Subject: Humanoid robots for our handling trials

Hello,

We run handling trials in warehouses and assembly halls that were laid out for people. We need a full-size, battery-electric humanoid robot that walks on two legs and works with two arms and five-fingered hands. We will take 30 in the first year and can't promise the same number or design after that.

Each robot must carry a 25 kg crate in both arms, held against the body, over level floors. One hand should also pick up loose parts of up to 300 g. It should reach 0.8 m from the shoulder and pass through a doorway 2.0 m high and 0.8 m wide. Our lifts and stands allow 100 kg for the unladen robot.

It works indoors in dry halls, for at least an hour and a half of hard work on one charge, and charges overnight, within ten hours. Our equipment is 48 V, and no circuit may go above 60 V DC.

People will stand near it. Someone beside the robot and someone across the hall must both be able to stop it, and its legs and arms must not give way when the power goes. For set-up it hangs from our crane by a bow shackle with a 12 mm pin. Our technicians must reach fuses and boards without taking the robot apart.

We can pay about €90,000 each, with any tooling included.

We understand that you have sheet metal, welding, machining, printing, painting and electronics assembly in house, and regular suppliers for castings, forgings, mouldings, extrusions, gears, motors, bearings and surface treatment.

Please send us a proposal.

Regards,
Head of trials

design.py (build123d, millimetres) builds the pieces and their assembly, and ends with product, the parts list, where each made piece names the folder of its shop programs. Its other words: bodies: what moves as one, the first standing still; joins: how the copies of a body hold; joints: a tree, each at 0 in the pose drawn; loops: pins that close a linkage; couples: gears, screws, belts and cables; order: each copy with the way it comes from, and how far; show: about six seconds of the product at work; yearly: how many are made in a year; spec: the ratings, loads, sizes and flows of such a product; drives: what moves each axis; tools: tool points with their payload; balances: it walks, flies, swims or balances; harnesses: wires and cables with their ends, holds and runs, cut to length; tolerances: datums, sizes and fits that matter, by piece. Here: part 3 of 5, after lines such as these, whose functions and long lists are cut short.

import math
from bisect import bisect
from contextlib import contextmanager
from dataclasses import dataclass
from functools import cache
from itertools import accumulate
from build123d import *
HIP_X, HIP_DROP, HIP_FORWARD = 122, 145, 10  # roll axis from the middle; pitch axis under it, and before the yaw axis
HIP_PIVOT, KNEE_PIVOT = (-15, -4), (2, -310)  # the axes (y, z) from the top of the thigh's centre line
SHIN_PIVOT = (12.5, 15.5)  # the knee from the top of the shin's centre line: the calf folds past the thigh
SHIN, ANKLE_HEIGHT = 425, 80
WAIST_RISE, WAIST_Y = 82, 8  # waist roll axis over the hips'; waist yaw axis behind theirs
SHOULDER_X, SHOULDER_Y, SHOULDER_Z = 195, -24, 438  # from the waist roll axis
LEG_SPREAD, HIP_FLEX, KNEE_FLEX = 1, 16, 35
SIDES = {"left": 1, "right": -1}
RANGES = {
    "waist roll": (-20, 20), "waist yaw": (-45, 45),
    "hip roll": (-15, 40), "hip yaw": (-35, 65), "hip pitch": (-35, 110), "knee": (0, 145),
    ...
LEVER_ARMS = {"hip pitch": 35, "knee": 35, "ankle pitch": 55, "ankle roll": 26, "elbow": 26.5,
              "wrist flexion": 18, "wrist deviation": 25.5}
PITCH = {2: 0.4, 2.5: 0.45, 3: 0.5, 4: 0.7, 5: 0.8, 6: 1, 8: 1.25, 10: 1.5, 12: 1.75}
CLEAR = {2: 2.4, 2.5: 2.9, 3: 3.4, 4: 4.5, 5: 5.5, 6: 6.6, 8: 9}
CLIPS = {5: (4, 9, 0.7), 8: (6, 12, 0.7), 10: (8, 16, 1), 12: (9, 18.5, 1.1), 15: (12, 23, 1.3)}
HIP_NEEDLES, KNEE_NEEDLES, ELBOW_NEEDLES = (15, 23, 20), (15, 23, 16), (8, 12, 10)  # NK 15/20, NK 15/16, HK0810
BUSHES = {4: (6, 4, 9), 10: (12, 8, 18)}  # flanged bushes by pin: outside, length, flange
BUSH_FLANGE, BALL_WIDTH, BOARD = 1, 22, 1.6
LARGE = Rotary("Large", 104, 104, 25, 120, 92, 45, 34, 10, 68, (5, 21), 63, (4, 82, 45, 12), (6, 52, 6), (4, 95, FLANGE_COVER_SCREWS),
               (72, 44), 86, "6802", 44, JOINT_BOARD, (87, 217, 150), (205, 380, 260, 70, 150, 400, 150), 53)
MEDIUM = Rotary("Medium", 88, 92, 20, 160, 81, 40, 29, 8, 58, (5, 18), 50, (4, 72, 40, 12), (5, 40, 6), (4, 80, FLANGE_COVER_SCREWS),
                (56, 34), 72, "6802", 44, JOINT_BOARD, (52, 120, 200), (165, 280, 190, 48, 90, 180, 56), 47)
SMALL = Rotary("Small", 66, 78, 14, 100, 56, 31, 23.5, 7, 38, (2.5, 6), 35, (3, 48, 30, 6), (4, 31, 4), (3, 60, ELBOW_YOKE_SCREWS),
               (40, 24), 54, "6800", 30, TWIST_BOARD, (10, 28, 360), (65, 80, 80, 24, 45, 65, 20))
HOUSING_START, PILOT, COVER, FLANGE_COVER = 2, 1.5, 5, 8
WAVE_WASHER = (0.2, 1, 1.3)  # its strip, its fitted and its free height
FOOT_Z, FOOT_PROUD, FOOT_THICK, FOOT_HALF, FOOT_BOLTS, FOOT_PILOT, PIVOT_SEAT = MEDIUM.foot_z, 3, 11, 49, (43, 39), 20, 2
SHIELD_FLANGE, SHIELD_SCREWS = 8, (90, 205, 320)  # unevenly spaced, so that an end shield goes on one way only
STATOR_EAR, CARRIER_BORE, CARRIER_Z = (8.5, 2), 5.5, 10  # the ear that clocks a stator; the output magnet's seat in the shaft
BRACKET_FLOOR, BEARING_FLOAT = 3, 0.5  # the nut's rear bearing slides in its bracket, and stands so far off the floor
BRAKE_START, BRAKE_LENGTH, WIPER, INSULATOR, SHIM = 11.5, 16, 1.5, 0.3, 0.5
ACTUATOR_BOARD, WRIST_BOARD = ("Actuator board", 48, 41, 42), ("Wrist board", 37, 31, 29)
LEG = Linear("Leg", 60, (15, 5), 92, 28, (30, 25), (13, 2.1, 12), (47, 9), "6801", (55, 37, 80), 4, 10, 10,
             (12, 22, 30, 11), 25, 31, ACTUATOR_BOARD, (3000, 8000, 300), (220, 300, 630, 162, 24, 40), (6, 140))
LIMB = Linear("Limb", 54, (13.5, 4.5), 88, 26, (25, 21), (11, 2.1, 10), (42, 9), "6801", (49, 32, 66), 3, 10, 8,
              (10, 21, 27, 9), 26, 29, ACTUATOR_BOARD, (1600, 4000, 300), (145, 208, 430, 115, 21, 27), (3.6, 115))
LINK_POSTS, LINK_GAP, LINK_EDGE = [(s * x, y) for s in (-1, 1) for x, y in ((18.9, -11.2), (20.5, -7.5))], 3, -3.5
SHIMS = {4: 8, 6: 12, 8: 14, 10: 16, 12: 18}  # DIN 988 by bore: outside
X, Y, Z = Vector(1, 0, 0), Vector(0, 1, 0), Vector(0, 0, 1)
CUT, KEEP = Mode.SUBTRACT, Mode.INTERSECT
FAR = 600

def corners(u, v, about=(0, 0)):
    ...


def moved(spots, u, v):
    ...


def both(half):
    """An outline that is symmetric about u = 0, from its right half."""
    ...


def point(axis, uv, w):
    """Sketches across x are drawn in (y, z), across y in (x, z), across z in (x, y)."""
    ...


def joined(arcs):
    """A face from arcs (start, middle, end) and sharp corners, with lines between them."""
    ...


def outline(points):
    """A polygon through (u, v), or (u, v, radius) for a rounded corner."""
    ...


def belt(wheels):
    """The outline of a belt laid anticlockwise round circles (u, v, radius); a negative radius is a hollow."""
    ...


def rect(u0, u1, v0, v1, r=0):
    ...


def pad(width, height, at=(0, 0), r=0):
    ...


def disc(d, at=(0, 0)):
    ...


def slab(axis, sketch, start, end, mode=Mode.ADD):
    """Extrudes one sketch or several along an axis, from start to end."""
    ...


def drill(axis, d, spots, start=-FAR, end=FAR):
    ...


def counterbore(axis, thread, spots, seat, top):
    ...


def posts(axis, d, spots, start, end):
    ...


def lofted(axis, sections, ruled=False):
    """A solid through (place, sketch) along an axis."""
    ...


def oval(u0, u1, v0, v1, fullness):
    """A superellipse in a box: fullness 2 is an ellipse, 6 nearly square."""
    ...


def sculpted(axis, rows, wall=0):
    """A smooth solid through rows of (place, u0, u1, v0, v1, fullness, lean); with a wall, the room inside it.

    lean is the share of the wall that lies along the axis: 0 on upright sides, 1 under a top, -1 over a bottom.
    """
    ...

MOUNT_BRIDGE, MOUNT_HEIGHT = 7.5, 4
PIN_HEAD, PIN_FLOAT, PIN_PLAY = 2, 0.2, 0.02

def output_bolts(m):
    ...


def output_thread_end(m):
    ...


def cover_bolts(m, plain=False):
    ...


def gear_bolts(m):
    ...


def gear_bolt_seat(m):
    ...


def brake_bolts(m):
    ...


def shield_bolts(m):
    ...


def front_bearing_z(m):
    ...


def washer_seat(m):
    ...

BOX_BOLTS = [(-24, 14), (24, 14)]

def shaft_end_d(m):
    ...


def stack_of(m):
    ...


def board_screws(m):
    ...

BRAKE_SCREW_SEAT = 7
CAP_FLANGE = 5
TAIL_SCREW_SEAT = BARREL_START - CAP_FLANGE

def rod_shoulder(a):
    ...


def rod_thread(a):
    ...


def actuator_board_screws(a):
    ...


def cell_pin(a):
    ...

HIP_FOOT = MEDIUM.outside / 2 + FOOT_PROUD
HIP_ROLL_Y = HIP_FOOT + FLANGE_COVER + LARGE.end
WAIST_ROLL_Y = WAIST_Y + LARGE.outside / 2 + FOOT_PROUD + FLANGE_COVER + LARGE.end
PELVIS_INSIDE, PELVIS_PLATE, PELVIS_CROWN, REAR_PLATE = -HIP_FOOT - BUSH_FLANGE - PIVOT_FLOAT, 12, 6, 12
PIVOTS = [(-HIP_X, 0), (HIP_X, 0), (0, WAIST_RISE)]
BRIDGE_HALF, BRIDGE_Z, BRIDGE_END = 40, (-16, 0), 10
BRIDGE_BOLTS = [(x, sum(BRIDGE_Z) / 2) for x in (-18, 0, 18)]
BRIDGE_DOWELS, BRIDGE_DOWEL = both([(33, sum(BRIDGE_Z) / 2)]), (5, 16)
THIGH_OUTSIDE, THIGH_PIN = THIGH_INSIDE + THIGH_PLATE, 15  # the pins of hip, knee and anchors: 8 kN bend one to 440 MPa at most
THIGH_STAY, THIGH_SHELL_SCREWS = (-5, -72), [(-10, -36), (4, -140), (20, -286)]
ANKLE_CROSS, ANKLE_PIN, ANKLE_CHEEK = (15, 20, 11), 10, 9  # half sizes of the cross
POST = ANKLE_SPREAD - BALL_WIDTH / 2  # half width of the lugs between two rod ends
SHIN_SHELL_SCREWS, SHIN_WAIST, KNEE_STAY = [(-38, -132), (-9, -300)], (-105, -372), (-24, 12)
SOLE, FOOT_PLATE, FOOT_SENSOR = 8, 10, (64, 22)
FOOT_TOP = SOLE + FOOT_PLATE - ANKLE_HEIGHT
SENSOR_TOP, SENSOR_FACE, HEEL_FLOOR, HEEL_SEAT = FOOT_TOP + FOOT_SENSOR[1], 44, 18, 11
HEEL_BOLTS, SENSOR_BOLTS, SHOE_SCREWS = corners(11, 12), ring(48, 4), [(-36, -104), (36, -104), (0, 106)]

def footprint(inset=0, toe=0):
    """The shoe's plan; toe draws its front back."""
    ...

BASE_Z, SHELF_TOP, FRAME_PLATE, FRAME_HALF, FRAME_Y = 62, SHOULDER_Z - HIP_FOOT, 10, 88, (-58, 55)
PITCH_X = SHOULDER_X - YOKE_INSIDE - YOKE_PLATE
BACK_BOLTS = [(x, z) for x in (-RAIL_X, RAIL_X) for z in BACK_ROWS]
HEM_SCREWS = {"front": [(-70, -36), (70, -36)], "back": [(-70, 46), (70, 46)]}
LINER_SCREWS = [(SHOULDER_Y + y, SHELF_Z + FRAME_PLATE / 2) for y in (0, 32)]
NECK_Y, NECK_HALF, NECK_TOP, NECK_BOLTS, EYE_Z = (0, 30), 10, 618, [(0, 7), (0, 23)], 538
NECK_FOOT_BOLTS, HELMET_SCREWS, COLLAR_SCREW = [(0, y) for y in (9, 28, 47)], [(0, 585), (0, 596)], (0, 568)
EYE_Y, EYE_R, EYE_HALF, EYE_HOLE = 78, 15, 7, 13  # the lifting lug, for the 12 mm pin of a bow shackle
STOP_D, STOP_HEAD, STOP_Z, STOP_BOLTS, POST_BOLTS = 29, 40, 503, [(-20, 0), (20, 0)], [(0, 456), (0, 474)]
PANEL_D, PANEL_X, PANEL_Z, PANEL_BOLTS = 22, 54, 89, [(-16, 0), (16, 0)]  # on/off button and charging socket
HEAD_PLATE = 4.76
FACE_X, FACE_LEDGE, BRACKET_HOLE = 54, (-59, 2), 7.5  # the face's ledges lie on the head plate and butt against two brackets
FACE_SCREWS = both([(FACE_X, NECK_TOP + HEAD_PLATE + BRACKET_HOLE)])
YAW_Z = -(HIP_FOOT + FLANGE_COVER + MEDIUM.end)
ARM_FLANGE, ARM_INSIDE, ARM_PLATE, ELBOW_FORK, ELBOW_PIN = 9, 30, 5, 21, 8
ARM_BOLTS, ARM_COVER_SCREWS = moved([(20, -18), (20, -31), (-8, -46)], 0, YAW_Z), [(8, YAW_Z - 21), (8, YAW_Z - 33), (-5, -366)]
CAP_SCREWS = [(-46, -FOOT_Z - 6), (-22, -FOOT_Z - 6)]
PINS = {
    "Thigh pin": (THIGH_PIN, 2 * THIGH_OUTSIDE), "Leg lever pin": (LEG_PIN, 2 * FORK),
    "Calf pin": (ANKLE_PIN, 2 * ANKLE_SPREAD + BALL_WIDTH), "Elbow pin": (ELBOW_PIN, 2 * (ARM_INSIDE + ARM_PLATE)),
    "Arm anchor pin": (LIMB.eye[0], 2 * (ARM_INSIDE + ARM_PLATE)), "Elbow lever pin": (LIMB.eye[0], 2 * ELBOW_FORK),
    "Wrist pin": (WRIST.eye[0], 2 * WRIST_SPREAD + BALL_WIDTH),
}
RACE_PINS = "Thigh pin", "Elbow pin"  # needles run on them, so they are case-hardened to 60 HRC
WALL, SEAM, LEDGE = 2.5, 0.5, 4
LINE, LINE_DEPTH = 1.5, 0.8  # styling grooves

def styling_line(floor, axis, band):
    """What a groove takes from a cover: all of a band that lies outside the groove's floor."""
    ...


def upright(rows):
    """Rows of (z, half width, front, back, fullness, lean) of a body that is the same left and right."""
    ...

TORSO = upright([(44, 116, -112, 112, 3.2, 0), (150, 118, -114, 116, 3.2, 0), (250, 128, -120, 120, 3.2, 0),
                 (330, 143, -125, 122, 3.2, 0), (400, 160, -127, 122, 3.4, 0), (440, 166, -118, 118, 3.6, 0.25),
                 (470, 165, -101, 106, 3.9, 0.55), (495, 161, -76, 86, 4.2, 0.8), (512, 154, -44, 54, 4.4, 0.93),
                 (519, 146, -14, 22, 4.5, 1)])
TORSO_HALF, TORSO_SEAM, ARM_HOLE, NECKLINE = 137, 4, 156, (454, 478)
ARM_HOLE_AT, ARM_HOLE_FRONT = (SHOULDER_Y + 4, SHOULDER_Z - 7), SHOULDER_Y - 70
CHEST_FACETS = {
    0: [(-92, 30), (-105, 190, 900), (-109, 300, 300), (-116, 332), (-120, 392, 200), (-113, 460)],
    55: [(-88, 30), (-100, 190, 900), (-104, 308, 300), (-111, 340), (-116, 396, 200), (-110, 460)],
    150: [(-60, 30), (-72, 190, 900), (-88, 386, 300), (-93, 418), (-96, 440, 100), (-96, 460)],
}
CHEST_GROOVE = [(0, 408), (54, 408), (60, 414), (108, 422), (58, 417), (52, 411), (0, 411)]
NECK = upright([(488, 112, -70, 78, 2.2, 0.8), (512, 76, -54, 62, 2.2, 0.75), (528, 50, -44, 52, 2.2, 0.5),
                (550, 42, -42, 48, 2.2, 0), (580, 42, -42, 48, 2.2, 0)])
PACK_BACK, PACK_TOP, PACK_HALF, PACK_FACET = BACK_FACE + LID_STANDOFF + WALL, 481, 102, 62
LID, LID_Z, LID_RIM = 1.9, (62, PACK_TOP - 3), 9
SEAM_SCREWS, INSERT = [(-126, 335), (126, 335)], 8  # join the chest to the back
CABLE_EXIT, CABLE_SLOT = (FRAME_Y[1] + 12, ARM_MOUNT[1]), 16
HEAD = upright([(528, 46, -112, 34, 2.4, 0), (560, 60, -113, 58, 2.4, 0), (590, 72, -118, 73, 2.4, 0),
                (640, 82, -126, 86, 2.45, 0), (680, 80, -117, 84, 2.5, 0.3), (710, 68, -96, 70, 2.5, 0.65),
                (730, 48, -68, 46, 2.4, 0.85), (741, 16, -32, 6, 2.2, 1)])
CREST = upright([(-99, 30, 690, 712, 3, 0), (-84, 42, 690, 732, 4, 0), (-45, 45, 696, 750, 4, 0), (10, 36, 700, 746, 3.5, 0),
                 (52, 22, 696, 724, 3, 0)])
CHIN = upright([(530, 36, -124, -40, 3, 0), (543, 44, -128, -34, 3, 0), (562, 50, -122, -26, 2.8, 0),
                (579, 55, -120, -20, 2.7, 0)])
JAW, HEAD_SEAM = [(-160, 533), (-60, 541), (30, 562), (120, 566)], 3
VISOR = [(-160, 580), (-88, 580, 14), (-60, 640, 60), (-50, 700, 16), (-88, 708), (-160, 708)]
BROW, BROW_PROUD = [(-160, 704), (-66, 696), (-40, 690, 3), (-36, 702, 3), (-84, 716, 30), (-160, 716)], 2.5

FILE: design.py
def torso_skin(wall=0):
    """The trunk with its faceted front, flat sides and pack; with a wall, the room inside."""
    profile = lambda rows: outline([*((y + wall, *rest) for y, *rest in rows), (-200, 460), (-200, 30)])
    sections = sorted(((s * x, profile(rows)) for x, rows in CHEST_FACETS.items() for s in {1, -1 if x else 1}),
                      key=lambda section: section[0])
    with BuildPart() as skin:
        add(sculpted(Z, TORSO, wall))
        add(lofted(X, sections, True), mode=CUT)
        slab(Z, outline(both([(PACK_HALF + 11 - wall, 0), (PACK_HALF + 4 - wall, 130)])), 50, PACK_TOP - wall)
        slab(Z, outline(both([(TORSO_HALF - wall, -200), (TORSO_HALF - wall, PACK_FACET - 0.3 * wall),
                              (PACK_HALF - 0.6 * wall, PACK_BACK - wall)])), 0, FAR, KEEP)
    return skin.part


@cache
def torso_skins():
    return torso_skin(), torso_skin(WALL)


def above_neckline(gap):
    middle, side = (z + gap for z in NECKLINE)
    return joined([[Vector(-150, side), Vector(0, middle), Vector(150, side)], [Vector(150, FAR)], [Vector(-150, FAR)]])


def lid_outline(inset=0):
    return rect(inset + 1 - PACK_HALF, PACK_HALF - 1 - inset, LID_Z[0] + inset, LID_Z[1] - inset, 6)


def make_torso_shell(half):
    """The front or the back of the trunk, with ledges that are screwed to the frame and to each other."""
    skin, inside = torso_skins()
    out, joint = -1 if half == "front" else 1, TORSO_SEAM - SEAM / 2
    with BuildPart() as room:
        add(inside)
        slab(Z, [rect(x - 9, x + 9, *sorted((y - 7 * out, 200 * out))) for x, y in HEM_SCREWS[half]], BASE_Z - LEDGE, BASE_Z, CUT)
        slab(Y, [pad(32, 14, (1.08 * x, z)) for x, z in SEAM_SCREWS], joint - INSERT - LEDGE, joint + LEDGE, CUT)
    with BuildPart() as shell:
        add(skin)
        add(room.part, mode=CUT)
        seam, (y, z), slot = TORSO_SEAM + out * SEAM / 2, CABLE_EXIT, (CABLE_SLOT + out * SEAM) / 2
        slab(X, outline([(seam, 55), (200 * out, 49 + 7 * out), (200 * out, PACK_TOP + 1), (seam, PACK_TOP + 1),
                         (seam, z + slot), (y, z + slot), (y, z - slot), (seam, z - slot)]), -FAR, FAR, KEEP)
        drill(X, 24, [CABLE_EXIT])
        slab(X, (disc(ARM_HOLE, ARM_HOLE_AT) & rect(ARM_HOLE_FRONT, FAR, 0, FAR)).face(), -FAR, FAR, CUT)
        drill(Z, CLEAR[4], HEM_SCREWS[half], 0, BASE_Z)
        if half == "front":
            slab(Y, above_neckline(0), -FAR, FAR, CUT)
            slab(Y, outline(both(CHEST_GROOVE[1:-1])), -FAR, 0, CUT)
            drill(Y, 5, SEAM_SCREWS, joint, joint - INSERT - 1)
        else:
            posts(Y, 10, SEAM_SCREWS, joint, seam)
            hatch = lid_outline(LID_RIM) - [pad(30, 16, (1.1 * x, z), 6) for x, z in BACK_BOLTS]
            slab(Y, hatch.face(), PACK_BACK - WALL - 1, FAR, CUT)
            drill(Y, CLEAR[4], BACK_BOLTS + SEAM_SCREWS)
            drill(Y, 8.4, SEAM_SCREWS, joint + LEDGE, FAR)
    return shell.part


# The braking resistor hangs inside the lid, which cools it, 50 mm from the battery's plate
RESISTOR, RESISTOR_Z, RESISTOR_FOOT, RESISTOR_BOLTS = (110, 15, 40), 222, 2, [(-61, 0), (61, 0)]


def make_braking_resistor():
    width, depth, height = RESISTOR
    with BuildPart() as case:
        slab(Y, pad(width, height), 0, -depth)
        slab(Y, pad(width + 24, height, r=3), 0, -RESISTOR_FOOT)
        drill(Y, CLEAR[4], RESISTOR_BOLTS)
    return case.part


def make_back_lid():
    with BuildPart() as lid:
        slab(Y, lid_outline(), PACK_BACK, PACK_BACK + LID)
        drill(Y, CLEAR[4], BACK_BOLTS + moved(RESISTOR_BOLTS, 0, RESISTOR_Z))
        drill(Y, PANEL_D + 2, both([(PANEL_X, PANEL_Z)]))
        # Air rises from the open hem past the boards and leaves here
        slab(Y, [pad(120, 4, (0, LID_Z[1] - z), 1.9) for z in (18, 28, 38)], 0, FAR, CUT)
    return lid.part


def make_collar():
    skin, inside = torso_skins()
    with BuildPart() as collar:
        add([skin, sculpted(Z, NECK)])
        add([inside, sculpted(Z, NECK, WALL)], mode=CUT)
        posts(Y, 12.5, [COLLAR_SCREW], NECK_Y[1], NECK[-1][4] - 1)
        drill(Y, CLEAR[4], [COLLAR_SCREW], 0, FAR)
        drill(Y, 8.4, [COLLAR_SCREW], NECK_Y[1] + LEDGE, FAR)
        slab(Y, above_neckline(SEAM), -FAR, FAR, KEEP)
        slab(Z, pad(FAR, FAR), NECK[-1][0] - 4, FAR, CUT)
        slab(X, rect(TORSO_SEAM, FAR, 0, PACK_TOP + 1 + SEAM), -FAR, FAR, CUT)
        for side in (-1, 1):
            drill(X, ARM_HOLE, [ARM_HOLE_AT], side * (TORSO_HALF - WALL - 1), side * FAR)
            drill(X, 139, [(SHOULDER_Y, SHOULDER_Z)], side * (PITCH_X - 1), side * FAR)
        slab(Y, rect(-NECK_HALF - SEAM, NECK_HALF + SEAM, 0, EYE_Z + EYE_R + SEAM), 0, FAR, CUT)  # for the lifting lug
        slab(Y, belt([(0, STOP_Z, STOP_D / 2 + 1), (0, 0, STOP_D / 2 + 1)]), 0, FAR, CUT)
    return collar.part


LINER = 2


def make_shoulder_liner():
    """Closes the arm hole round the pitch module."""
    with BuildPart() as liner:
        slab(X, disc(ARM_HOLE - 4, ARM_HOLE_AT), 0, LINER)
        slab(X, disc(200, (ARM_HOLE_FRONT + 101, SHOULDER_Z - 30)), 0, LINER, KEEP)
        drill(X, 74, [(SHOULDER_Y, SHOULDER_Z)])
        drill(X, CLEAR[3], LINER_SCREWS)
    return liner.part


def above_jaw(lift=0):
    return outline([*((y, z + lift) for y, z in JAW), (120, 800), (-160, 800)])


@cache
def head_shell():
    with BuildPart() as room:
        add(sculpted(Z, HEAD, WALL))
        slab(X, above_jaw(WALL), -FAR, FAR, KEEP)
        top = NECK_TOP + HEAD_PLATE
        front, rear = FACE_LEDGE
        for start, high in ((front, LEDGE), (rear - 11, 12)):
            slab(Z, [rect(*sorted((s * (FACE_X - 6), s * FAR)), start, rear) for s in (-1, 1)], top, top + high, CUT)
        slab(Y, belt([(*at, 6) for at in HELMET_SCREWS]), NECK_Y[1], FAR, CUT)
    with BuildPart() as shell:
        add([sculpted(Z, HEAD), sculpted(Y, CREST), sculpted(Z, CHIN)])
        slab(X, above_jaw(), -FAR, FAR, KEEP)
        add(room.part, mode=CUT)
        _, x0, x1, y0, y1, fullness, _ = NECK[-1]
        slab(Z, oval(x0 - 2, x1 + 2, y0 - 2, y1 + 2, fullness), 500, 575, CUT)
        drill(Y, 2.3, FACE_SCREWS, rear, rear - 9)
    return shell.part


def make_visor():
    """Smoked resin under clear lacquer: black from outside, clear to the camera behind it."""
    with BuildPart() as visor:
        add(head_shell())
        slab(X, outline(VISOR), -FAR, FAR, KEEP)
    return visor.part


def make_face_frame():
    with BuildPart() as brow:  # the ridge over the visor, which ends in a step at each temple
        add(sculpted(Z, HEAD, -BROW_PROUD))
        slab(X, outline(BROW), -FAR, FAR, KEEP)
        add(sculpted(Z, HEAD, WALL / 2), mode=CUT)
    with BuildPart() as frame:
        add([head_shell(), brow.part])
        slab(X, outline(VISOR), -FAR, FAR, CUT)
        slab(Y, rect(-FAR, FAR, 0, 800), HEAD_SEAM - SEAM / 2, FAR, CUT)
        slab(Y, pad(44, 5, (0, 733), 2), -FAR, -72, CUT)  # the scoop in the crest
        slab(Y, pad(58, 7, (0, 543), 3), -FAR, -118, CUT)  # and the one along the chin's lower edge
    return frame.part


def make_helmet():
    with BuildPart() as helmet:
        add(head_shell())
        slab(Y, rect(-FAR, FAR, 0, 800), -FAR, HEAD_SEAM + SEAM / 2, CUT)
        drill(X, 2.5, [(HEAD_SEAM + 6, NECK_TOP - z) for z in (8, 14, 20)])  # for the speakers
        drill(Y, CLEAR[4], HELMET_SCREWS)
        drill(Y, 8.4, HELMET_SCREWS, NECK_Y[1] + LEDGE, FAR)
    return helmet.part


# (y, x0, x1, z0, z1, fullness, lean) about the shoulder's centre
SHOULDER_CAP = [(-84, -38, -4, -14, 10, 2.2, -1), (-81, -60, 18, -32, 27, 2.5, -0.9), (-73, -76, 33, -44, 39, 2.7, -0.55),
                (-61, -84, 39, -49, 44, 2.8, -0.1), (-46, -86, 40, -50, 45, 2.8, 0)]
CAP_LINE = -60


@cache
def make_shoulder_cap():
    inner, under = TORSO_HALF + 1 - SHOULDER_X, -34 - LEDGE
    with BuildPart() as room:
        add(sculpted(Y, SHOULDER_CAP, WALL))
        slab(Y, rect(inner + WALL, FAR, -34, FAR), -FAR, 0, KEEP)
    with BuildPart() as cap:
        add(sculpted(Y, SHOULDER_CAP))
        slab(Y, rect(inner, FAR, under, FAR), -FAR, -FOOT_Z - 0.5, KEEP)
        add(room.part, mode=CUT)
        add(styling_line(sculpted(Y, SHOULDER_CAP, LINE_DEPTH), Z, rect(-24, FAR, CAP_LINE, CAP_LINE + LINE)), mode=CUT)
        slab(Y, rect(-FAR, 0, -34, 34.4), -FOOT_Z - 12.3, 0, CUT)
        drill(Z, CLEAR[3], CAP_SCREWS, -FAR, 0)
    return cap.part


BOX_FRONT, BOX_HALF = MEDIUM.end + COVER - FOOT_Z, 41
BOX_SEAT, BOX_BACK, BOX_TOP, BOX_BOTTOM, BOX_TIE = BOX_FRONT + 5, 116, 36, -162, -152
BOX = [(BOX_FRONT, BOX_TOP), (BOX_FRONT, -50), (74, -100), (80, BOX_BOTTOM), (BOX_BACK, BOX_BOTTOM, 4),
       (BOX_BACK, BOX_TOP, 12)]


def make_cable_box():
    """The dark box behind each shoulder, in which the arm's harness meets its first two drives."""
    inside = BOX_HALF - WALL
    room = [(BOX_SEAT, -6), (BOX_SEAT, -22), (0, -22), (0, -FAR), (BOX_BACK - WALL, -FAR),
            (BOX_BACK - WALL, BOX_TOP - WALL, 12 - WALL), (0, BOX_TOP - WALL), (0, -6)]
    spots = [(x, -y) for x, y in BOX_BOLTS]
    with BuildPart() as box:
        slab(X, outline(BOX), -BOX_HALF, BOX_HALF)
        fillet(box.edges().filter_by(Axis.X, reverse=True).filter_by(lambda e: e.center().Y > 60 and e.center().Z > -70), 3)
        slab(X, outline(room), -inside, inside, CUT)
        slab(X, pad(MOUNT_HEIGHT, 9, (BOX_BACK - WALL - MOUNT_HEIGHT / 2, BOX_TIE)), -4, 4)
        slab(X, pad(2, 5, (BOX_BACK - WALL - 1, BOX_TIE)), -4, 4, CUT)
        slab(Z, (pad(FAR, FAR) - rect(0.8 - BOX_HALF, BOX_HALF - 0.8, 0, BOX_BACK - 0.8, 2.2)).face(), -75, -73.5, CUT)
        drill(Y, CLEAR[3], spots)
        drill(Y, 7, spots, 90, FAR)
        drill(Y, 9, cover_bolts(MEDIUM, plain=True), BOX_FRONT, BOX_FRONT + 3)
    return box.part


ARM_COVER = upright([(-404, 43, -46, 40, 2.8, 0), (-330, 44, -45, 44, 2.6, 0), (-230, 45, -46, 46, 2.5, 0),
                     (YAW_Z - ARM_FLANGE + 2, 45, -45, 45, 2.4, 0)])
ARM_COVER_EDGE = [(20, YAW_Z - ARM_FLANGE - SEAM), (-60, YAW_Z - ARM_FLANGE - SEAM), (-60, -316), (-31, -316, 10),
                  (-20, -401, 8), (8, -401, 10), (20, -330, 60)]


def make_arm_cover():
    plate = ARM_INSIDE + ARM_PLATE
    with BuildPart() as room:
        add(sculpted(Z, ARM_COVER, WALL))
        for side in (-1, 1):
            drill(X, 10, ARM_COVER_SCREWS, side * plate, side * FAR)
    with BuildPart() as cover:
        add(sculpted(Z, ARM_COVER))
        add(room.part, mode=CUT)
        slab(X, outline(ARM_COVER_EDGE), -FAR, FAR, KEEP)
        for side in (-1, 1):
            counterbore(X, 3, ARM_COVER_SCREWS, side * (plate + 3.5), side * FAR)
        vent = lambda x: outline([(x - 2.5, -178), (x, -178), (x + 2.5, -172), (x, -172)])
        slab(Y, [vent(x) for x in range(-15, 16, 6)], -FAR, 0, CUT)
        slab(Y, [pad(3.5, 1.2, (x, -184)) for x in range(-12, 13, 6)], -FAR, 0, CUT)
        drill(Y, 3, [(0, -163)], -FAR, 0)
    return cover.part


# (z, half width at the crease, front, radius of the front corners) about the hip
THIGH_SHELL = [(-360, 58, -72, 44), (-280, 61, -86, 46), (-190, 63, -92, 46), (-100, 64, -90, 38), (-10, 62, -80, 26),
               (80, 57, -64, 18)]
THIGH_EDGE = [(-40, 80, 12), (-104, -20), (-100, -268), (26, -352, 12), (40, -290, 40), (42, -250, 60), (62, -110, 200),
              (64, 30, 36)]
THIGH_NOTCH, THIGH_HEM, THIGH_RIM = (39, -2), 16, 47  # the hem's height; where the rims beside the notch begin


def thigh_skin(wall=0):
    section = lambda half, front, r: outline(both([(half - 7 - wall, front + wall, r - wall), (half - wall, -14, 30),
                                                   (57 - wall, 70 + wall)]))
    return lofted(Z, [(z, section(*sizes)) for z, *sizes in THIGH_SHELL])


def make_thigh_shell():
    half, floor = THIGH_NOTCH
    slope, hem = ([p[:2] for p in THIGH_EDGE[k:k + 2]] for k in (0, 2))
    with BuildPart() as room:
        add(thigh_skin(WALL))
        for side in (-1, 1):
            drill(X, 11, THIGH_SHELL_SCREWS, side * THIGH_OUTSIDE, side * FAR)
            slab(X, outline(moved(slope, -9, 0) + moved(slope[::-1], 3, 0)), side * THIGH_RIM, side * FAR, CUT)
    with BuildPart() as shell:
        add(thigh_skin())
        add(room.part, mode=CUT)
        band = outline(moved(hem, 0, THIGH_HEM) + moved(hem[::-1], 0, THIGH_HEM + LINE))
        add(styling_line(thigh_skin(LINE_DEPTH), X, band), mode=CUT)
        slab(X, outline(THIGH_EDGE), -FAR, FAR, KEEP)
        slab(Y, rect(-half, half, floor, FAR, 6), -FAR, FAR, CUT)
        for side in (-1, 1):
            counterbore(X, 3, THIGH_SHELL_SCREWS, side * (THIGH_OUTSIDE + 6), side * FAR)
    return shell.part


# (z, half width, front) about the knee
SHIN_SHELL = [(-400, 33, -24), (-340, 26.5, -25), (-270, 24, -33), (-190, 28, -50), (-110, 34.5, -62), (-50, 35, -60), (0, 35, -56)]
SHIN_EDGE = [(-80, -12), (-80, -384), (-10, -384, 4), (0, -300, 60), (-30, -190, 100), (-28, -130, 40), (-42, -80, 60), (-34, -12, 4)]


def shin_skin(wall=0):
    section = lambda half, front: outline(both([(0, front + wall, 60), (half - wall, front + 4 + wall, 6 - wall), (half - wall, 30 + wall)]))
    return lofted(Z, [(z, section(half, front)) for z, half, front in SHIN_SHELL])


def make_shin_shell():
    with BuildPart() as room:
        add(shin_skin(WALL))
        for side in (-1, 1):
            drill(X, 10, SHIN_SHELL_SCREWS, side * POST, side * FAR)
    with BuildPart() as shell:
        add(shin_skin())
        add(room.part, mode=CUT)
        slab(X, outline(SHIN_EDGE), -FAR, FAR, KEEP)
        slab(Y, [pad(10, 30, (0, -32), 4.9), pad(30, 40, (0, -388), 12)], -FAR, FAR, CUT)
        for side in (-1, 1):
            counterbore(X, 3, SHIN_SHELL_SCREWS, side * (POST + 3), side * FAR)
    return shell.part


# (z, inset, how far the toe is drawn back) about the ankle
SHOE = [(FOOT_TOP - 2, 0.5, 0), (-50, 1.5, 0), (-40, 4.5, 4), (-30, 7, 22), (-16, 9, 52), (0, 11, 78), (12, 13, 93)]
SHOE_MOUTH = [(-90, 8), (-48, 8), (-28, -28, 24), (70, -30, 60), (120, -22), (120, 60), (-90, 60)]
SHOE_WELT, SHOE_LINE = -55, [(-104, -48), (-36, -37), (70, -39), (120, -33)]  # the line runs along each flank, under the mouth


def make_shoe():
    with BuildPart() as room:
        add(lofted(Z, [(z - 0.8 * WALL, footprint(inset + WALL, toe)) for z, inset, toe in SHOE]))
        drill(Z, 8, SHOE_SCREWS)
    with BuildPart() as shoe:
        add(lofted(Z, [(z, footprint(inset, toe)) for z, inset, toe in SHOE]))
        add(room.part, mode=CUT)
        floor = lofted(Z, [(z, footprint(inset + LINE_DEPTH, toe)) for z, inset, toe in SHOE])
        add(styling_line(floor, X, outline(SHOE_LINE + moved(SHOE_LINE[::-1], 0, LINE))), mode=CUT)
        slab(X, outline(SHOE_MOUTH), -FAR, FAR, CUT)
        slab(Z, (pad(FAR, FAR) - footprint(1 + LINE_DEPTH)).face(), SHOE_WELT, SHOE_WELT + LINE, CUT)
        slab(Z, pad(FAR, FAR), -FAR, FOOT_TOP, CUT)
        drill(Z, 2.3, SHOE_SCREWS, FOOT_TOP, FOOT_TOP + 10)
    return shoe.part


# ================================================================ the list of copies, bodies, joints and steps
PLACES, PIECES, BODIES = {}, {}, {"pelvis": []}
JOINS, JOINTS, LOOPS, COUPLES, DRIVES, TOOLS, ORDER, HARNESSES = [], [], [], [], [], [], [], []
OPEN_STEPS, FRAMES, DRIVE_BOARDS, GEARS, FOREARM_TIES = [ORDER], {}, {}, {}, {}
FLIP = Rot(0, 180, 0)
AL6061, AL7075, SHEET = "aluminium 6061-T6", "aluminium 7075-T6", "aluminium 5052-H32"
STEEL, STAINLESS, BRONZE, NYLON = "alloy steel 42CrMo4", "stainless steel 303", "phosphor bronze", "PA12"
CASE_STEEL, NITRILE, SILICONE = "case-hardening steel 16MnCr5", "rubber NBR", "silicone"
BRIGHT, SILVER, BLACK, DARK = "aluminium", "#c6cacc paint", "#1f2022 paint", "#3b3e40 paint"
ANODISED, CHARCOAL = "#1c1d1f anodised", "#2b2c2f paint"


def spot(frame, *p):
    return [round(c, 9) for c in (frame * Pos(*p)).position]


def way(frame, direction):
    return [round(c, 12) for c in (frame * Pos(direction)).position - frame.position]


def facing(origin, z, x=None):
    """A place whose z axis points along z."""
    return Location(Plane(origin, x_dir=x or (Y if Vector(z).X else X), z_dir=z))


def made(name, material, finish):
    PIECES[name] = {"folder": name.lower().replace(" ", "_"), "material": material, "finish": finish}
    return name


def bought(name, what, finish=None, grams=None, **more):
    PIECES[name] = {"bought": what, **({"finish": finish, "grams": grams} if finish else {}), **more}
    return name


def thread(d, start, end, male=False, pitch=None):
    return {"male": male, "d": d, "pitch": pitch or PITCH[d], "from": list(start), "to": list(end)}


def step(names, direction=None, travel=60):
    OPEN_STEPS[-1].append({"put": names, **({"from": direction, "travel": travel} if OPEN_STEPS[-1] else {})})


def place(piece, at, body):
    PLACES.setdefault(piece, []).append(at)
    name = f"{piece}-{len(PLACES[piece])}"
    BODIES.setdefault(body, []).append(name)
    return name


def fit(piece, at, body, come=Z, travel=60, **joins):
    """Places a copy as a step of its own. come: the side that it comes from, in its own frame."""
    name = place(piece, at, body)
    step([name], way(at, come), travel)
    JOINS.extend([name, other, how] for how, other in joins.items())
    return name


def fit_unit(parts, direction, travel=60):
    """Places the parts (piece, place, body) of a bought unit in one step."""
    names = [place(*part) for part in parts]
    step(names, direction, travel)
    return names


@contextmanager
def group(name, direction, travel=60):
    """What is fitted inside is built aside, and then put in as one."""
    OPEN_STEPS.append([])
    yield
    steps = OPEN_STEPS.pop()
    first = not OPEN_STEPS[-1]
    OPEN_STEPS[-1].append({"group": name, "steps": steps})
    OPEN_STEPS[-1].append({"put": ["@" + name], **({} if first else {"from": direction, "travel": travel})})


def screws(d, length, frame, axis, spots, seat, body, kind="Screw", aside=None):
    """A set of screws whose heads bear at seat and look along axis. aside: their way out of a cramped place.

    All threads in metal are locked with medium-strength compound; rod ends, load cells and dowels with high-strength.
    """
    standard = {"Screw": "ISO4762 M", "Button screw": "ISO7380 M", "Tapping screw": "TAPPING "}[kind]
    piece = bought(f"{kind} {d}x{length}", f"{standard}{d}x{length}")
    PIECES[piece]["finish"] = "blackened steel"
    parts = [(piece, frame * facing(point(axis, at, seat), axis), body) for at in spots]
    fit_unit(parts, way(frame, axis), length + 2)
    if aside:
        OPEN_STEPS[-1][-1] = {"put": OPEN_STEPS[-1][-1]["put"], "path": [way(frame, axis * (length + 20)), way(frame, aside)]}


def hinge(name, on, moves, frame, axis, travel=None, posed=0, kind="hinge"):
    """A joint; its travel is counted from the upright pose, and the robot stands at posed."""
    JOINTS.append({"name": name, "type": kind, "on": on, "moves": moves, "at": spot(frame, 0, 0, 0),
                   "axis": way(frame, axis), **({"range": [round(t - posed, 1) for t in travel]} if travel else {})})


def copies(piece, shape):
    return [at * shape for at in PLACES[piece]]


def ball_bearing(size, at, fixed, turning, come, seat=None):
    """Its outer ring is bonded into a seat, or else left to float."""
    parts = [(bought(f"Bearing {size} {race} ring", f"BEARING {size}"), at, body)
             for race, body in (("outer", fixed), ("inner", turning))]
    outer, inner = fit_unit(parts, way(at, come), 80)
    if seat:
        JOINS.append([outer, seat, "glue"])
    return inner

def pin(piece, at, body):
    """A hinge pin along the z axis of at, with its clip."""
    d, grip = PINS[piece]
    start = at * Pos(0, 0, -grip / 2)
    fit(made(piece, CASE_STEEL if piece in RACE_PINS else STEEL, "steel"), start, body, -Z, grip + 10)
    fit(bought(f"Clip {d}", f"DIN6799 {CLIPS[d][0]}"), start * Pos(0, 0, grip + PIN_FLOAT), body, -X, 12)


# ---------------------------------------------------------------- a rotary module
def fit_gear(m, at, case, output, rotor, turn):
    """Gear size, ratio and torques are the catalogue's; the rings are supplied to the maker's own sizes.

    The wave generator is pressed on alone, with the shaft's rear end on the anvil; the rest is then turned gently over it.
    """
    unit = (f"strain wave reducer size {m.gear}, long cup of {m.cup} mm, {m.ratio}:1, with lip seal and crossed roller bearing "
            f"({m.roller[0]} mm rollers on {m.flange_d}, C0 {m.roller[1]} kN)")
    part = lambda name, k: bought(f"{m.name} {name}", unit, "steel", m.grams[k])
    generator = fit(part("wave generator", 4), at * Pos(0, 0, m.gear_end - 8), rotor, -Z)
    with group(f"{rotor} gear", way(at, -Z)):
        *_, flexspline = fit_unit([
            (part("crossed roller outer ring", 0), at, case), (part("crossed roller inner ring", 1), at * Rot(0, 0, turn), output),
            (bought(f"{m.name} output seal", unit, "black rubber", 2, material=NITRILE), at * Pos(0, 0, HOUSING_START), case),
            (part("flexspline", 3), at, output)], None)
        fit(made(f"{m.name} gear spacer", AL6061, BRIGHT), at, case)
        fit(part("circular spline", 2), at, case)
    PIECES[f"{m.name} crossed roller inner ring"]["threads"] = [
        thread(m.out_bolts[0], (*p, -PILOT), (*p, output_thread_end(m))) for p in output_bolts(m)]
    d, _, length, _ = m.gear_bolts
    screws(d, length, at, -Z, gear_bolts(m), gear_bolt_seat(m), case)
    return flexspline, generator


def rotary(m, joint, at, case, output, turn, foot=False):
    """Builds a module without its rear cover, and returns its housing."""
    rotor, up = f"{joint} rotor", lambda z: at * Pos(0, 0, z)
    rated, peak, speed = m.torque
    motor = f"frameless torque motor {m.stator[0]} x {stack_of(m)}, 48 V, {1.4 * peak / m.ratio:.1f} N m peak"
    brake = f"spring-applied brake {m.brake_d} x 8, 48 V 3 W"
    housing = fit(made(f"{m.name} {'foot ' * foot}housing", AL6061, BRIGHT), at, case)
    stator = fit(bought(f"{m.name} stator", motor, "copper", m.grams[5]), up(m.stator_z), case, Z, 80, glue=housing)
    # The rear bearing locates the rotor. The front one slides in its seat, on a spring that takes up 0.15 either way
    fit(bought(f"Wave washer {m.bearing}", f"wave spring washer for bearing {m.bearing}, 30 N at {WAVE_WASHER[1]} mm",
               "blackened steel", 0.13 if m is SMALL else 0.17, flexible=True), up(washer_seat(m)), case, Z, 80)
    with group(rotor, way(at, Z), 90):
        shaft = fit(made(f"{m.name} rotor shaft", STAINLESS, "stainless steel"), at, rotor)
        magnets = fit(bought(f"{m.name} rotor", motor, "blackened steel", m.grams[6]), up(m.stator_z), rotor, glue=shaft)
        JOINS.append([ball_bearing(m.bearing, up(front_bearing_z(m)), case, rotor, -Z), shaft, "press"])
    with group(f"{joint} end shield", way(at, Z)):
        shield = fit(made(f"{m.name} end shield", AL6061, BRIGHT), up(m.shield_z), case)
        JOINS.append([ball_bearing(m.bearing, up(m.shield_z), case, rotor, -Z, shield), shaft, "press"])
    screws(4, 12, at, Z, shield_bolts(m), m.shield_z + SHIELD_FLANGE, case)
    seat = up(m.shield_z + 6.5)
    coil, hub = fit_unit([(bought(f"Brake {m.brake_d} body", brake, "blackened steel", m.brake_d), seat, case),
                          (bought(f"Brake {m.brake_d} disc", brake, "steel", 8), seat, rotor)], way(at, Z))
    screws(2, 10, seat, Z, brake_bolts(m), BRAKE_SCREW_SEAT, case)
    flexspline, generator = fit_gear(m, at, case, output, rotor, turn)
    # With many poles, the ring's field dies away before it reaches the output's sensor on the axis
    fit(bought(f"Encoder ring {shaft_end_d(m)}", f"encoder ring magnet, 14 poles, bore {shaft_end_d(m)}", "blackened steel", 2),
        up(m.shield_z + 15), rotor, glue=shaft)
    rod = fit(bought(f"{m.name} encoder rod", f"ground stainless pin 3 x {encoder_rod(m):g}", "stainless steel", 3),
              up(m.cup_z), output, Z, 90, press=flexspline)
    cup = fit(made("Magnet carrier", BRONZE, "bronze"), up(m.shield_z + CARRIER_Z), output, glue=rod)
    # Magnetised across its diameter
    fit(bought("Output magnet", "MAGNET 4x2"), up(m.shield_z + CARRIER_Z + 5), output, glue=cup)
    fit(made(f"{m.board[0]} insulator", SILICONE, "grey rubber"), up(m.board_z - INSULATOR), case, glue=shield)
    board = fit(made(m.board[0], "FR4", "green"), up(m.board_z), case, solder=stator)
    screws(2, 6, at, Z, board_screws(m), m.board_z + BOARD, case)
    JOINS.extend([[hub, shaft, "press"], [generator, shaft, "press"], [coil, board, "solder"]])
    hinge(rotor, case, rotor, at, Z)
    GEARS[joint] = m.ratio, [generator, flexspline]
    DRIVES.append({"joint": joint, "by": [stator, magnets], "rated": rated, "peak": peak, "speed": speed, "brake": True})
    DRIVE_BOARDS[joint] = board
    return housing


def couple_gears():
    """Seen from the case, a strain wave gear's output turns against its motor."""
    joints = {joint["name"]: joint for joint in JOINTS}
    for name, (ratio, between) in GEARS.items():
        joint, rotor = joints[name], joints[f"{name} rotor"]
        sense = round(Vector(joint["axis"]).dot(Vector(rotor["axis"]))) * (-1 if joint["on"] == rotor["on"] else 1)
        COUPLES.append({"follows": rotor["name"], "drive": name, "ratio": sense * ratio, "between": between, "unit": True})


def encoder_rod(m):
    """Brings the output's angle through the hollow shaft to the board."""
    return m.shield_z + CARRIER_Z + 4 - m.cup_z


def foot_module(m, joint, at, case, output, direction, turn=0):
    with group(f"{joint} module", direction):
        housing = rotary(m, joint, at, case, output, turn, foot=True)
        fit(made(f"{m.name} rear cover", AL6061, BRIGHT), at * Pos(0, 0, m.end), case)
        screws(4, 12, at, Z, cover_bolts(m, plain=True), m.end + COVER, case, "Button screw")
    return housing


def flange_module(m, joint, at, case, output, direction, turn=0):
    with group(f"{joint} module", direction):
        rotary(m, joint, at, case, output, turn)
        cover = fit(made(f"{m.name} flange cover", AL6061, BRIGHT), at * Pos(0, 0, m.end), case)
        screws(4, 12, at, Z, cover_bolts(m), m.end + FLANGE_COVER - 4.5, case)
    return cover


def bolt_output(m, at, body, thick, aside=None):
    length = next(n for n in (12, 16, 20, 25) if n >= thick + 1.2 * m.out_bolts[0])
    screws(m.out_bolts[0], length, at, -Z, output_bolts(m), -thick, body, aside=aside)


# ---------------------------------------------------------------- a linear actuator
def fit_spindle(a, name, at, out, case):
    """The roller screw with its magnets, encoder plug and bearings. The main bearing alone locates the nut; the rear one floats."""
    nut_body, up = f"{name} nut", lambda z: at * Pos(0, 0, z)
    unit = f"inverted planetary roller screw {a.screw[0]} x {a.screw[1]}, stroke {a.stroke}"
    bearing = f"four-point contact ball bearing {a.nut[0]} x {a.main[0]} x {a.main[1]}"
    tip = thread(a.rod[2], (0, 0, rod_shoulder(a)), (0, 0, rod_shoulder(a) + rod_thread(a)), True)
    nose = thread(a.nut[0], (0, 0, a.main_end - 1), (0, 0, a.nut_end), True, 1)
    nut, rod = fit_unit([
        (bought(f"{a.name} roller nut", unit, "steel", a.grams[0], threads=[nose]), at, nut_body),
        (bought(f"{a.name} roller screw", unit, "steel", a.grams[1], threads=[tip]), up(out), f"{name} rod")], None)
    magnets = fit(bought(f"{a.name} rotor", actuator_motor(a), "blackened steel", a.grams[3]),
                  up(a.stator_start), nut_body, -Z, 110, glue=nut)
    seat = up(a.main_end - a.main[1])
    outer, inner = fit_unit([(bought(f"{a.name} main bearing {race} ring", bearing, "steel", a.grams[4]), seat, body)
                             for race, body in (("outer", case), ("inner", nut_body))], way(at, Z), 150)
    fit(bought(f"{a.name} lock nut", f"slotted lock nut M{a.nut[0]} x 1", "blackened steel", a.grams[4] - 2,
               threads=[thread(a.nut[0], (0, 0, 0), (0, 0, 7), pitch=1)]), up(a.main_end), nut_body, Z, 150)
    plug = fit(made(f"{a.name} nut plug", AL7075, BRIGHT), at, nut_body, -Z, press=nut)
    JOINS.append([ball_bearing(a.bearing, up(BRACKET_FLOOR + BEARING_FLOAT), case, nut_body, -Z), plug, "press"])
    fit(bought("Encoder magnet", "ferrite magnet 6 x 2.5, magnetised across its diameter", "blackened steel", 0.4),
        up(2.2), nut_body, -Z, glue=plug)
    JOINS.append([inner, nut, "press"])
    COUPLES.append({"follows": nut_body, "drive": f"{name} stroke", "ratio": -360 / a.screw[1], "between": [nut, rod],
                    "unit": True})
    return nut, magnets, outer


def actuator_motor(a):
    torque = a.force[1] * a.screw[1] / (1000 * math.tau * 0.85)
    return f"frameless servo motor {a.stator[0]} x {a.stator[2]}, 48 V, {torque:.1f} N m peak"


def shim(d, at, body, come):
    """Chosen from a set in steps of 0.05, so that the eye that is screwed down on it is tight within 7 degrees of its pin."""
    fit(bought(f"Shim {d}", f"shim washer DIN 988 {d} x {SHIMS[d]} x {SHIM}", "steel", round(d / 22, 1)), at, body, come)


def fit_link_board(at, case, board):
    piece = bought("Board pin", f"turned shoulder pin for stacked boards, 1 mm, {LINK_GAP} mm spacing, 9 A", "brass", 0.1)
    pins = fit_unit([(piece, at * Pos(*p), case) for p in LINK_POSTS], way(at, Z), 10)
    upper = fit(made("Link board", "FR4", "green"), at * Pos(0, 0, LINK_GAP), case)
    JOINS.extend([name, seat, "solder"] for name in pins for seat in (board, upper))


def linear(a, name, tail, head, parent, child, shank=0, swivel=False, come=None, socket=0):
    """Builds an actuator between two pins, each along the z axis of its place; returns stator and rotor."""
    case, span = f"{name} case", head.position - tail.position
    pin_axis = Vector(way(tail, Z))
    anchor = facing(tail.position, span, pin_axis - span * (pin_axis.dot(span) / span.length**2))
    at = anchor * Pos(0, 0, a.tail + shank - a.back) * Rot(0, 0, socket)
    out = span.length - (a.tail + shank - a.back + rod_shoulder(a) + SHIM + a.rod_end)
    up = lambda z: at * Pos(0, 0, z)
    cell = f"rod end load cell {a.force[1]} N, with amplifier, spherical eye {cell_pin(a)}" + ", long shank" * bool(shank)
    cell_name, end = "Knee" if shank else a.name, f"spherical rod end {a.eye[0]}, M{a.rod[2]}, wide ball"
    with group(name, come, 80):
        barrel = fit(made(f"{a.name} barrel", AL6061, ANODISED), at, case)
        parts = [(bought(f"{a.name} stator", actuator_motor(a), "copper", a.grams[2]), up(a.stator_start + a.stator[2]) * FLIP, case)]
        if a.brake:
            brake = f"spring-applied hollow shaft brake, three discs, {a.brake[0]} N m, bore {a.nut[0]}, 48 V, 12 W to lift, 3 W to hold"
            seat = up(BRAKE_START + BRAKE_LENGTH) * FLIP
            parts += [(bought(f"{a.name} brake body", brake, "blackened steel", a.brake[1]), seat, case),
                      (bought(f"{a.name} brake disc", brake, "steel", 27), seat, f"{name} nut")]
        stator, *brake = fit_unit(parts, way(at, -Z), 130)
        with group(f"{name} spindle", way(at, Z), 140):
            nut, magnets, race = fit_spindle(a, name, at, out, case)
        bracket = fit(made(f"{a.name} bearing bracket", AL6061, BRIGHT), at, case, -Z)
        fit(made(f"{a.board[0]} insulator", SILICONE, "grey rubber"), up(-INSULATOR), case, -Z, glue=bracket)
        board = fit(made(a.board[0], "FR4", "green"), up(-INSULATOR) * FLIP, case, solder=stator)
        screws(2, 6, at, -Z, actuator_board_screws(a), -INSULATOR - BOARD, case)
        if a.board is ACTUATOR_BOARD:
            fit_link_board(up(-INSULATOR - BOARD) * FLIP, case, board)
        with group(f"{name} nose", way(at, Z), 130):
            cap = fit(made(f"{a.name} nose cap", AL6061, ANODISED), at, case)
            fit(made(f"{a.name} rod guide", BRONZE, "bronze"), up(a.nut_end + 1), case, glue=cap)
            fit(made(f"{a.name} wiper", NITRILE, "black rubber"), up(a.nose - WIPER), case, glue=cap)
        screws(a.bolt, 12 if a is LEG else 10 if a is LIMB else 8, at, Z, a.lugs, a.length + CAP_FLANGE, case)
        fit(made(f"{a.name} tail cap", AL7075, ANODISED), at, case, -Z)
        screws(a.bolt, 12 if a is LEG else 10 if a is LIMB else 8, at, -Z, a.lugs, TAIL_SCREW_SEAT, case)
        shim(a.stud, up(a.back - SHIM), case, -Z)
        stud = thread(a.stud, (0, 0, a.tail + shank - SHIM), (0, 0, a.tail + shank + a.tail_wall), True)
        fit_unit([(bought(f"{cell_name} load cell", cell, "steel", round(1.3 * a.grams[5]) + shank, threads=[stud]), anchor, case),
                  (bought(f"{cell_name} load cell ball", cell, "chrome", 2 * a.eye[0]), tail, parent)], way(at, -Z))
        shim(a.rod[2], up(rod_shoulder(a) + out), f"{name} rod", Z)
        tapped = thread(a.rod[2], (0, 0, a.rod_end), (0, 0, a.rod_end - rod_thread(a) - 1))
        fit_unit([(bought(f"{a.name} rod end", end, "steel", a.grams[5], threads=[tapped]),
                   anchor * Pos(0, 0, span.length) * FLIP, f"{name} rod"),
                  (bought(f"{a.name} rod end ball", end, "chrome", 2 * a.eye[0]), head, child)], way(at, Z))
    JOINS.extend([[stator, barrel, "glue"], [race, barrel, "glue"]])
    if brake:
        JOINS.extend([[brake[0], barrel, "glue"], [brake[0], board, "solder"], [brake[1], nut, "press"]])
    if swivel:
        hinge(f"{name} anchor", parent, case, anchor, Z, (-15, 15), kind="ball")
    else:
        hinge(f"{name} anchor", parent, case, tail, Z, (-20, 20))
    hinge(f"{name} stroke", case, f"{name} rod", up(a.nose), Z, (0, a.stroke), out, "slide")
    hinge(f"{name} nut", case, f"{name} nut", up(a.main_end), Z)
    LOOPS.append({"between": [f"{name} rod", child], "at": spot(head, 0, 0, 0), "axis": way(head, Z),
                  **({"type": "ball"} if swivel else {})})
    DRIVE_BOARDS[name] = board
    return [stator, magnets]


def lever_drive(side, joint, motor, a, partner=None):
    """What one actuator gives at a hinge, or two that also work the partner."""
    (rated, peak, speed), arm, count = a.force, LEVER_ARMS[joint], 2 if partner else 1
    DRIVES.append({"joint": f"{side} {joint}", "by": motor, "rated": round(count * rated * arm / 1000),
                   "peak": round(count * peak * arm / 1000), "speed": round(0.8 * math.degrees(speed / arm), -1),
                   **({"brake": True} if a.brake else {}), **({"with": f"{side} {partner}"} if partner else {})})


# ================================================================ the robot, in the order of its assembly
def about_x(frame, at=(0, 0)):
    """The place of a pin that lies along x at (y, z)."""
    return frame * facing((0, *at), X)


def about_y(frame, at=(0, 0)):
    return frame * facing((at[0], 0, at[1]), Y)


def leg_frames(s):
    carrier = Pos(s * HIP_X, 0, 0) * Rot(0, -s * LEG_SPREAD, 0)
    yoke = carrier * Pos(0, -HIP_FORWARD, -HIP_DROP)
    thigh = yoke * Rot(-HIP_FLEX, 0, 0) * Pos(0, *HIP_PIVOT).inverse()
    shin = thigh * Pos(0, *KNEE_PIVOT) * Rot(KNEE_FLEX, 0, 0) * Pos(0, *SHIN_PIVOT).inverse()
    cross = shin * Pos(0, 0, -SHIN) * Rot(HIP_FLEX - KNEE_FLEX, 0, 0)
    return carrier, yoke, thigh, shin, cross, cross * Rot(0, s * LEG_SPREAD, 0)


PELVIS = Pos(0, 0, ANKLE_HEIGHT - leg_frames(1)[-1].position.Z)
TRUNK = PELVIS * Pos(0, 0, WAIST_RISE)


def roll_and_yaw(name, carrier, body, yaw_size, yaw_at, roll_y, yaw_output, turn=0):
    """A roll module that swings with the yaw module on its rear cover."""
    roll_at = carrier * facing((0, roll_y, 0), -Y)
    if name == "waist":
        roll_at *= Rot(0, 0, 180)
    with group(body, [0, -1, 0], 40):
        flange_module(LARGE, f"{name} roll", roll_at, body, "pelvis", None, turn)
        foot_module(yaw_size, f"{name} yaw", yaw_at, body, yaw_output, [0, -1, 0])
        screws(6, 18, roll_at, -Z, corners(*FOOT_BOLTS), LARGE.end, body)
    bolt_output(LARGE, roll_at * Rot(0, 0, turn), "pelvis", 7)
    FRAMES[body] = carrier
    return roll_at


def build_waist():
    plate = fit(made("Pelvis rear plate", AL7075, BRIGHT), PELVIS, "pelvis")
    for at in BRIDGE_DOWELS:
        dowel(*BRIDGE_DOWEL, about_y(PELVIS, at) * Pos(0, 0, WAIST_ROLL_Y - 7), "pelvis", plate, -Z, "glue")
    yaw_at = TRUNK * Pos(0, WAIST_Y, LARGE.foot_z) * FLIP
    roll_at = roll_and_yaw("waist", TRUNK, "waist", LARGE, yaw_at, WAIST_ROLL_Y, "torso")
    hinge("waist roll", "pelvis", "waist", roll_at, Z, RANGES["waist roll"])
    hinge("waist yaw", "waist", "torso", yaw_at, -Z, RANGES["waist yaw"])


def build_hips():
    for side, s in SIDES.items():
        carrier = PELVIS * leg_frames(s)[0]
        yaw_at = carrier * Pos(0, 0, -FOOT_Z)
        roll_at = roll_and_yaw(f"{side} hip", carrier, f"{side} hip", MEDIUM, yaw_at, HIP_ROLL_Y, f"{side} hip yoke",
                               -s * LEG_SPREAD)
        hinge(f"{side} hip roll", "pelvis", f"{side} hip", roll_at, Z * s, RANGES["hip roll"], LEG_SPREAD)
        hinge(f"{side} hip yaw", f"{side} hip", f"{side} hip yoke", yaw_at, Z * s, RANGES["hip yaw"])
    with group("pelvis front", [0, -1, 0], 240):
        plate = fit(made("Pelvis front plate", AL7075, BRIGHT), PELVIS, "pelvis")
        for at in PIVOTS:  # the epoxy sets after the pivot screws are in, so each bush lies on its module's own axis
            flanged_bush(10, PELVIS * facing(point(Y, at, PELVIS_INSIDE), Y), "pelvis", plate, "glue")
        with group("pelvis bridge", [0, 1, 0]):
            bridge = fit(made("Pelvis bridge", AL6061, BRIGHT), PELVIS, "pelvis")
            for at in BRIDGE_DOWELS:
                dowel(*BRIDGE_DOWEL, about_y(PELVIS, at) * Pos(0, 0, PELVIS_INSIDE - 7), "pelvis", bridge, -Z, "glue")
        screws(6, 20, PELVIS, Y, BRIDGE_BOLTS, PELVIS_INSIDE + BRIDGE_END, "pelvis", aside=Z * -40)
    screws(8, 25, PELVIS, Y, BRIDGE_BOLTS, WAIST_ROLL_Y + REAR_PLATE, "pelvis")
    pivot = bought("Pivot screw", "low-head shoulder screw 10 x 16, M8", "stainless steel", 20,
                   threads=[thread(8, (0, 0, 0), (0, 0, -10), True)])
    for at, body in zip(PIVOTS, ("right hip", "left hip", "waist")):
        fit(pivot, PELVIS * facing(point(Y, at, PIVOT_SEAT - HIP_FOOT), -Y), body)


def flanged_bush(d, at, body, seat, join="press"):
    outside, length, _ = BUSHES[d]
    piece = bought(f"Flanged bush {d}", f"flanged plain bearing {d} x {outside} x {length + BUSH_FLANGE}", "bronze", d * d / 30)
    fit(piece, at, body, Z, length + 1, **{join: seat})


def dowel(d, length, at, body, seat, come=Z, join="press"):
    """A locating dowel in a through hole is set with retaining compound."""
    piece = bought(f"Dowel {d}x{length}", f"hardened dowel pin ISO 8734 {d} x {length}", "steel", round(d * d * length / 162, 1))
    return fit(piece, at, body, come, length + 2, **{join: seat})


def needle_bearings(sizes, at, half, body, seat):
    d, _, width = sizes
    if sizes is ELBOW_NEEDLES:
        piece = bought(f"Needle bearing {d}", f"drawn cup needle roller bearing HK{d:02}{width}", "steel", 5)
    else:
        piece = bought(f"Needle bearing {d}x{width}", f"machined needle roller bearing NK {d}/{width}", "steel", round(1.35 * width))
    for end in (at, at * FLIP):
        fit(piece, end * Pos(0, 0, half - width), body, Z, width + 2, press=seat)


def side_plate(piece, thick, frame, side, inside, body, spacers):
    """One plate of a thigh or upper arm, with the spacers (piece, place) pressed into it."""
    with group(f"{body} plate {1 + (side > 0)}", way(frame, X * side), 30):
        plate = fit(made(piece, AL7075, BRIGHT), frame * Pos(side * (inside + thick / 2) - thick / 2, 0, 0), body)
        for name, at in spacers:
            stuff = (STEEL, "steel") if name.endswith("sleeve") else (BRONZE, "bronze")
            fit(made(name, *stuff), frame * facing(point(X, at, side * inside), X * -side), body, Z, 12, press=plate)
    return plate


def side_dowels(size, frame, spots, face, body, plate, seat):
    """Dowels through a side plate whose outer face lies at x = face."""
    for at in spots:
        flush = frame * facing(point(X, at, face), X * -math.copysign(1, face))
        JOINS.append([dowel(*size, flush, body, seat, -Z, "glue"), plate, "glue"])


def side_screws(length, frame, spots, seat, body, d=3):
    for side in (-1, 1):
        screws(d, length, frame, X * side, spots, side * seat, body, "Button screw", Y * -130)


def build_foot(side, foot, cross):
    body = f"{side} foot"
    plate = fit(made("Foot plate", AL6061, BRIGHT), foot, body)
    high = FOOT_SENSOR[1]
    tapped = ([thread(6, (*p, high), (*p, high - 11)) for p in HEEL_BOLTS] + [thread(5, (*p, 0), (*p, 10)) for p in SENSOR_BOLTS])
    fit(bought("Foot sensor", "six-axis force sensor 64 x 22, 3 kN, 48 V CAN", BRIGHT, 190, threads=tapped),
        foot * Pos(0, 0, FOOT_TOP), body)
    screws(5, 12, foot, -Z, SENSOR_BOLTS, FOOT_TOP - 4.5, body)
    block = fit(made("Heel block", AL7075, BRIGHT), foot, body)
    screws(6, 20, foot, Z, HEEL_BOLTS, SENSOR_TOP + HEEL_SEAT, body)
    inside = ANKLE_CROSS[1] + BUSH_FLANGE
    for end in (-1, 1):
        flanged_bush(ANKLE_PIN, foot * facing((0, end * inside, 0), Y * -end), body, block)
    spider = fit(made("Ankle cross", AL7075, BRIGHT), cross, f"{side} ankle cross")
    dowel(ANKLE_PIN, 60, about_y(cross) * Pos(0, 0, -30), f"{side} ankle cross", spider, -Z)
    fit(made("Shoe", NYLON, SILVER), foot, body, Z, 100)
    screws(2.9, 13, foot, -Z, SHOE_SCREWS, FOOT_TOP - 4.5, body, "Tapping screw")
    fit(made("Sole", "rubber", "#a9adad rubber"), foot * Pos(0, 0, -ANKLE_HEIGHT), body, -Z, glue=plate)
    return spider
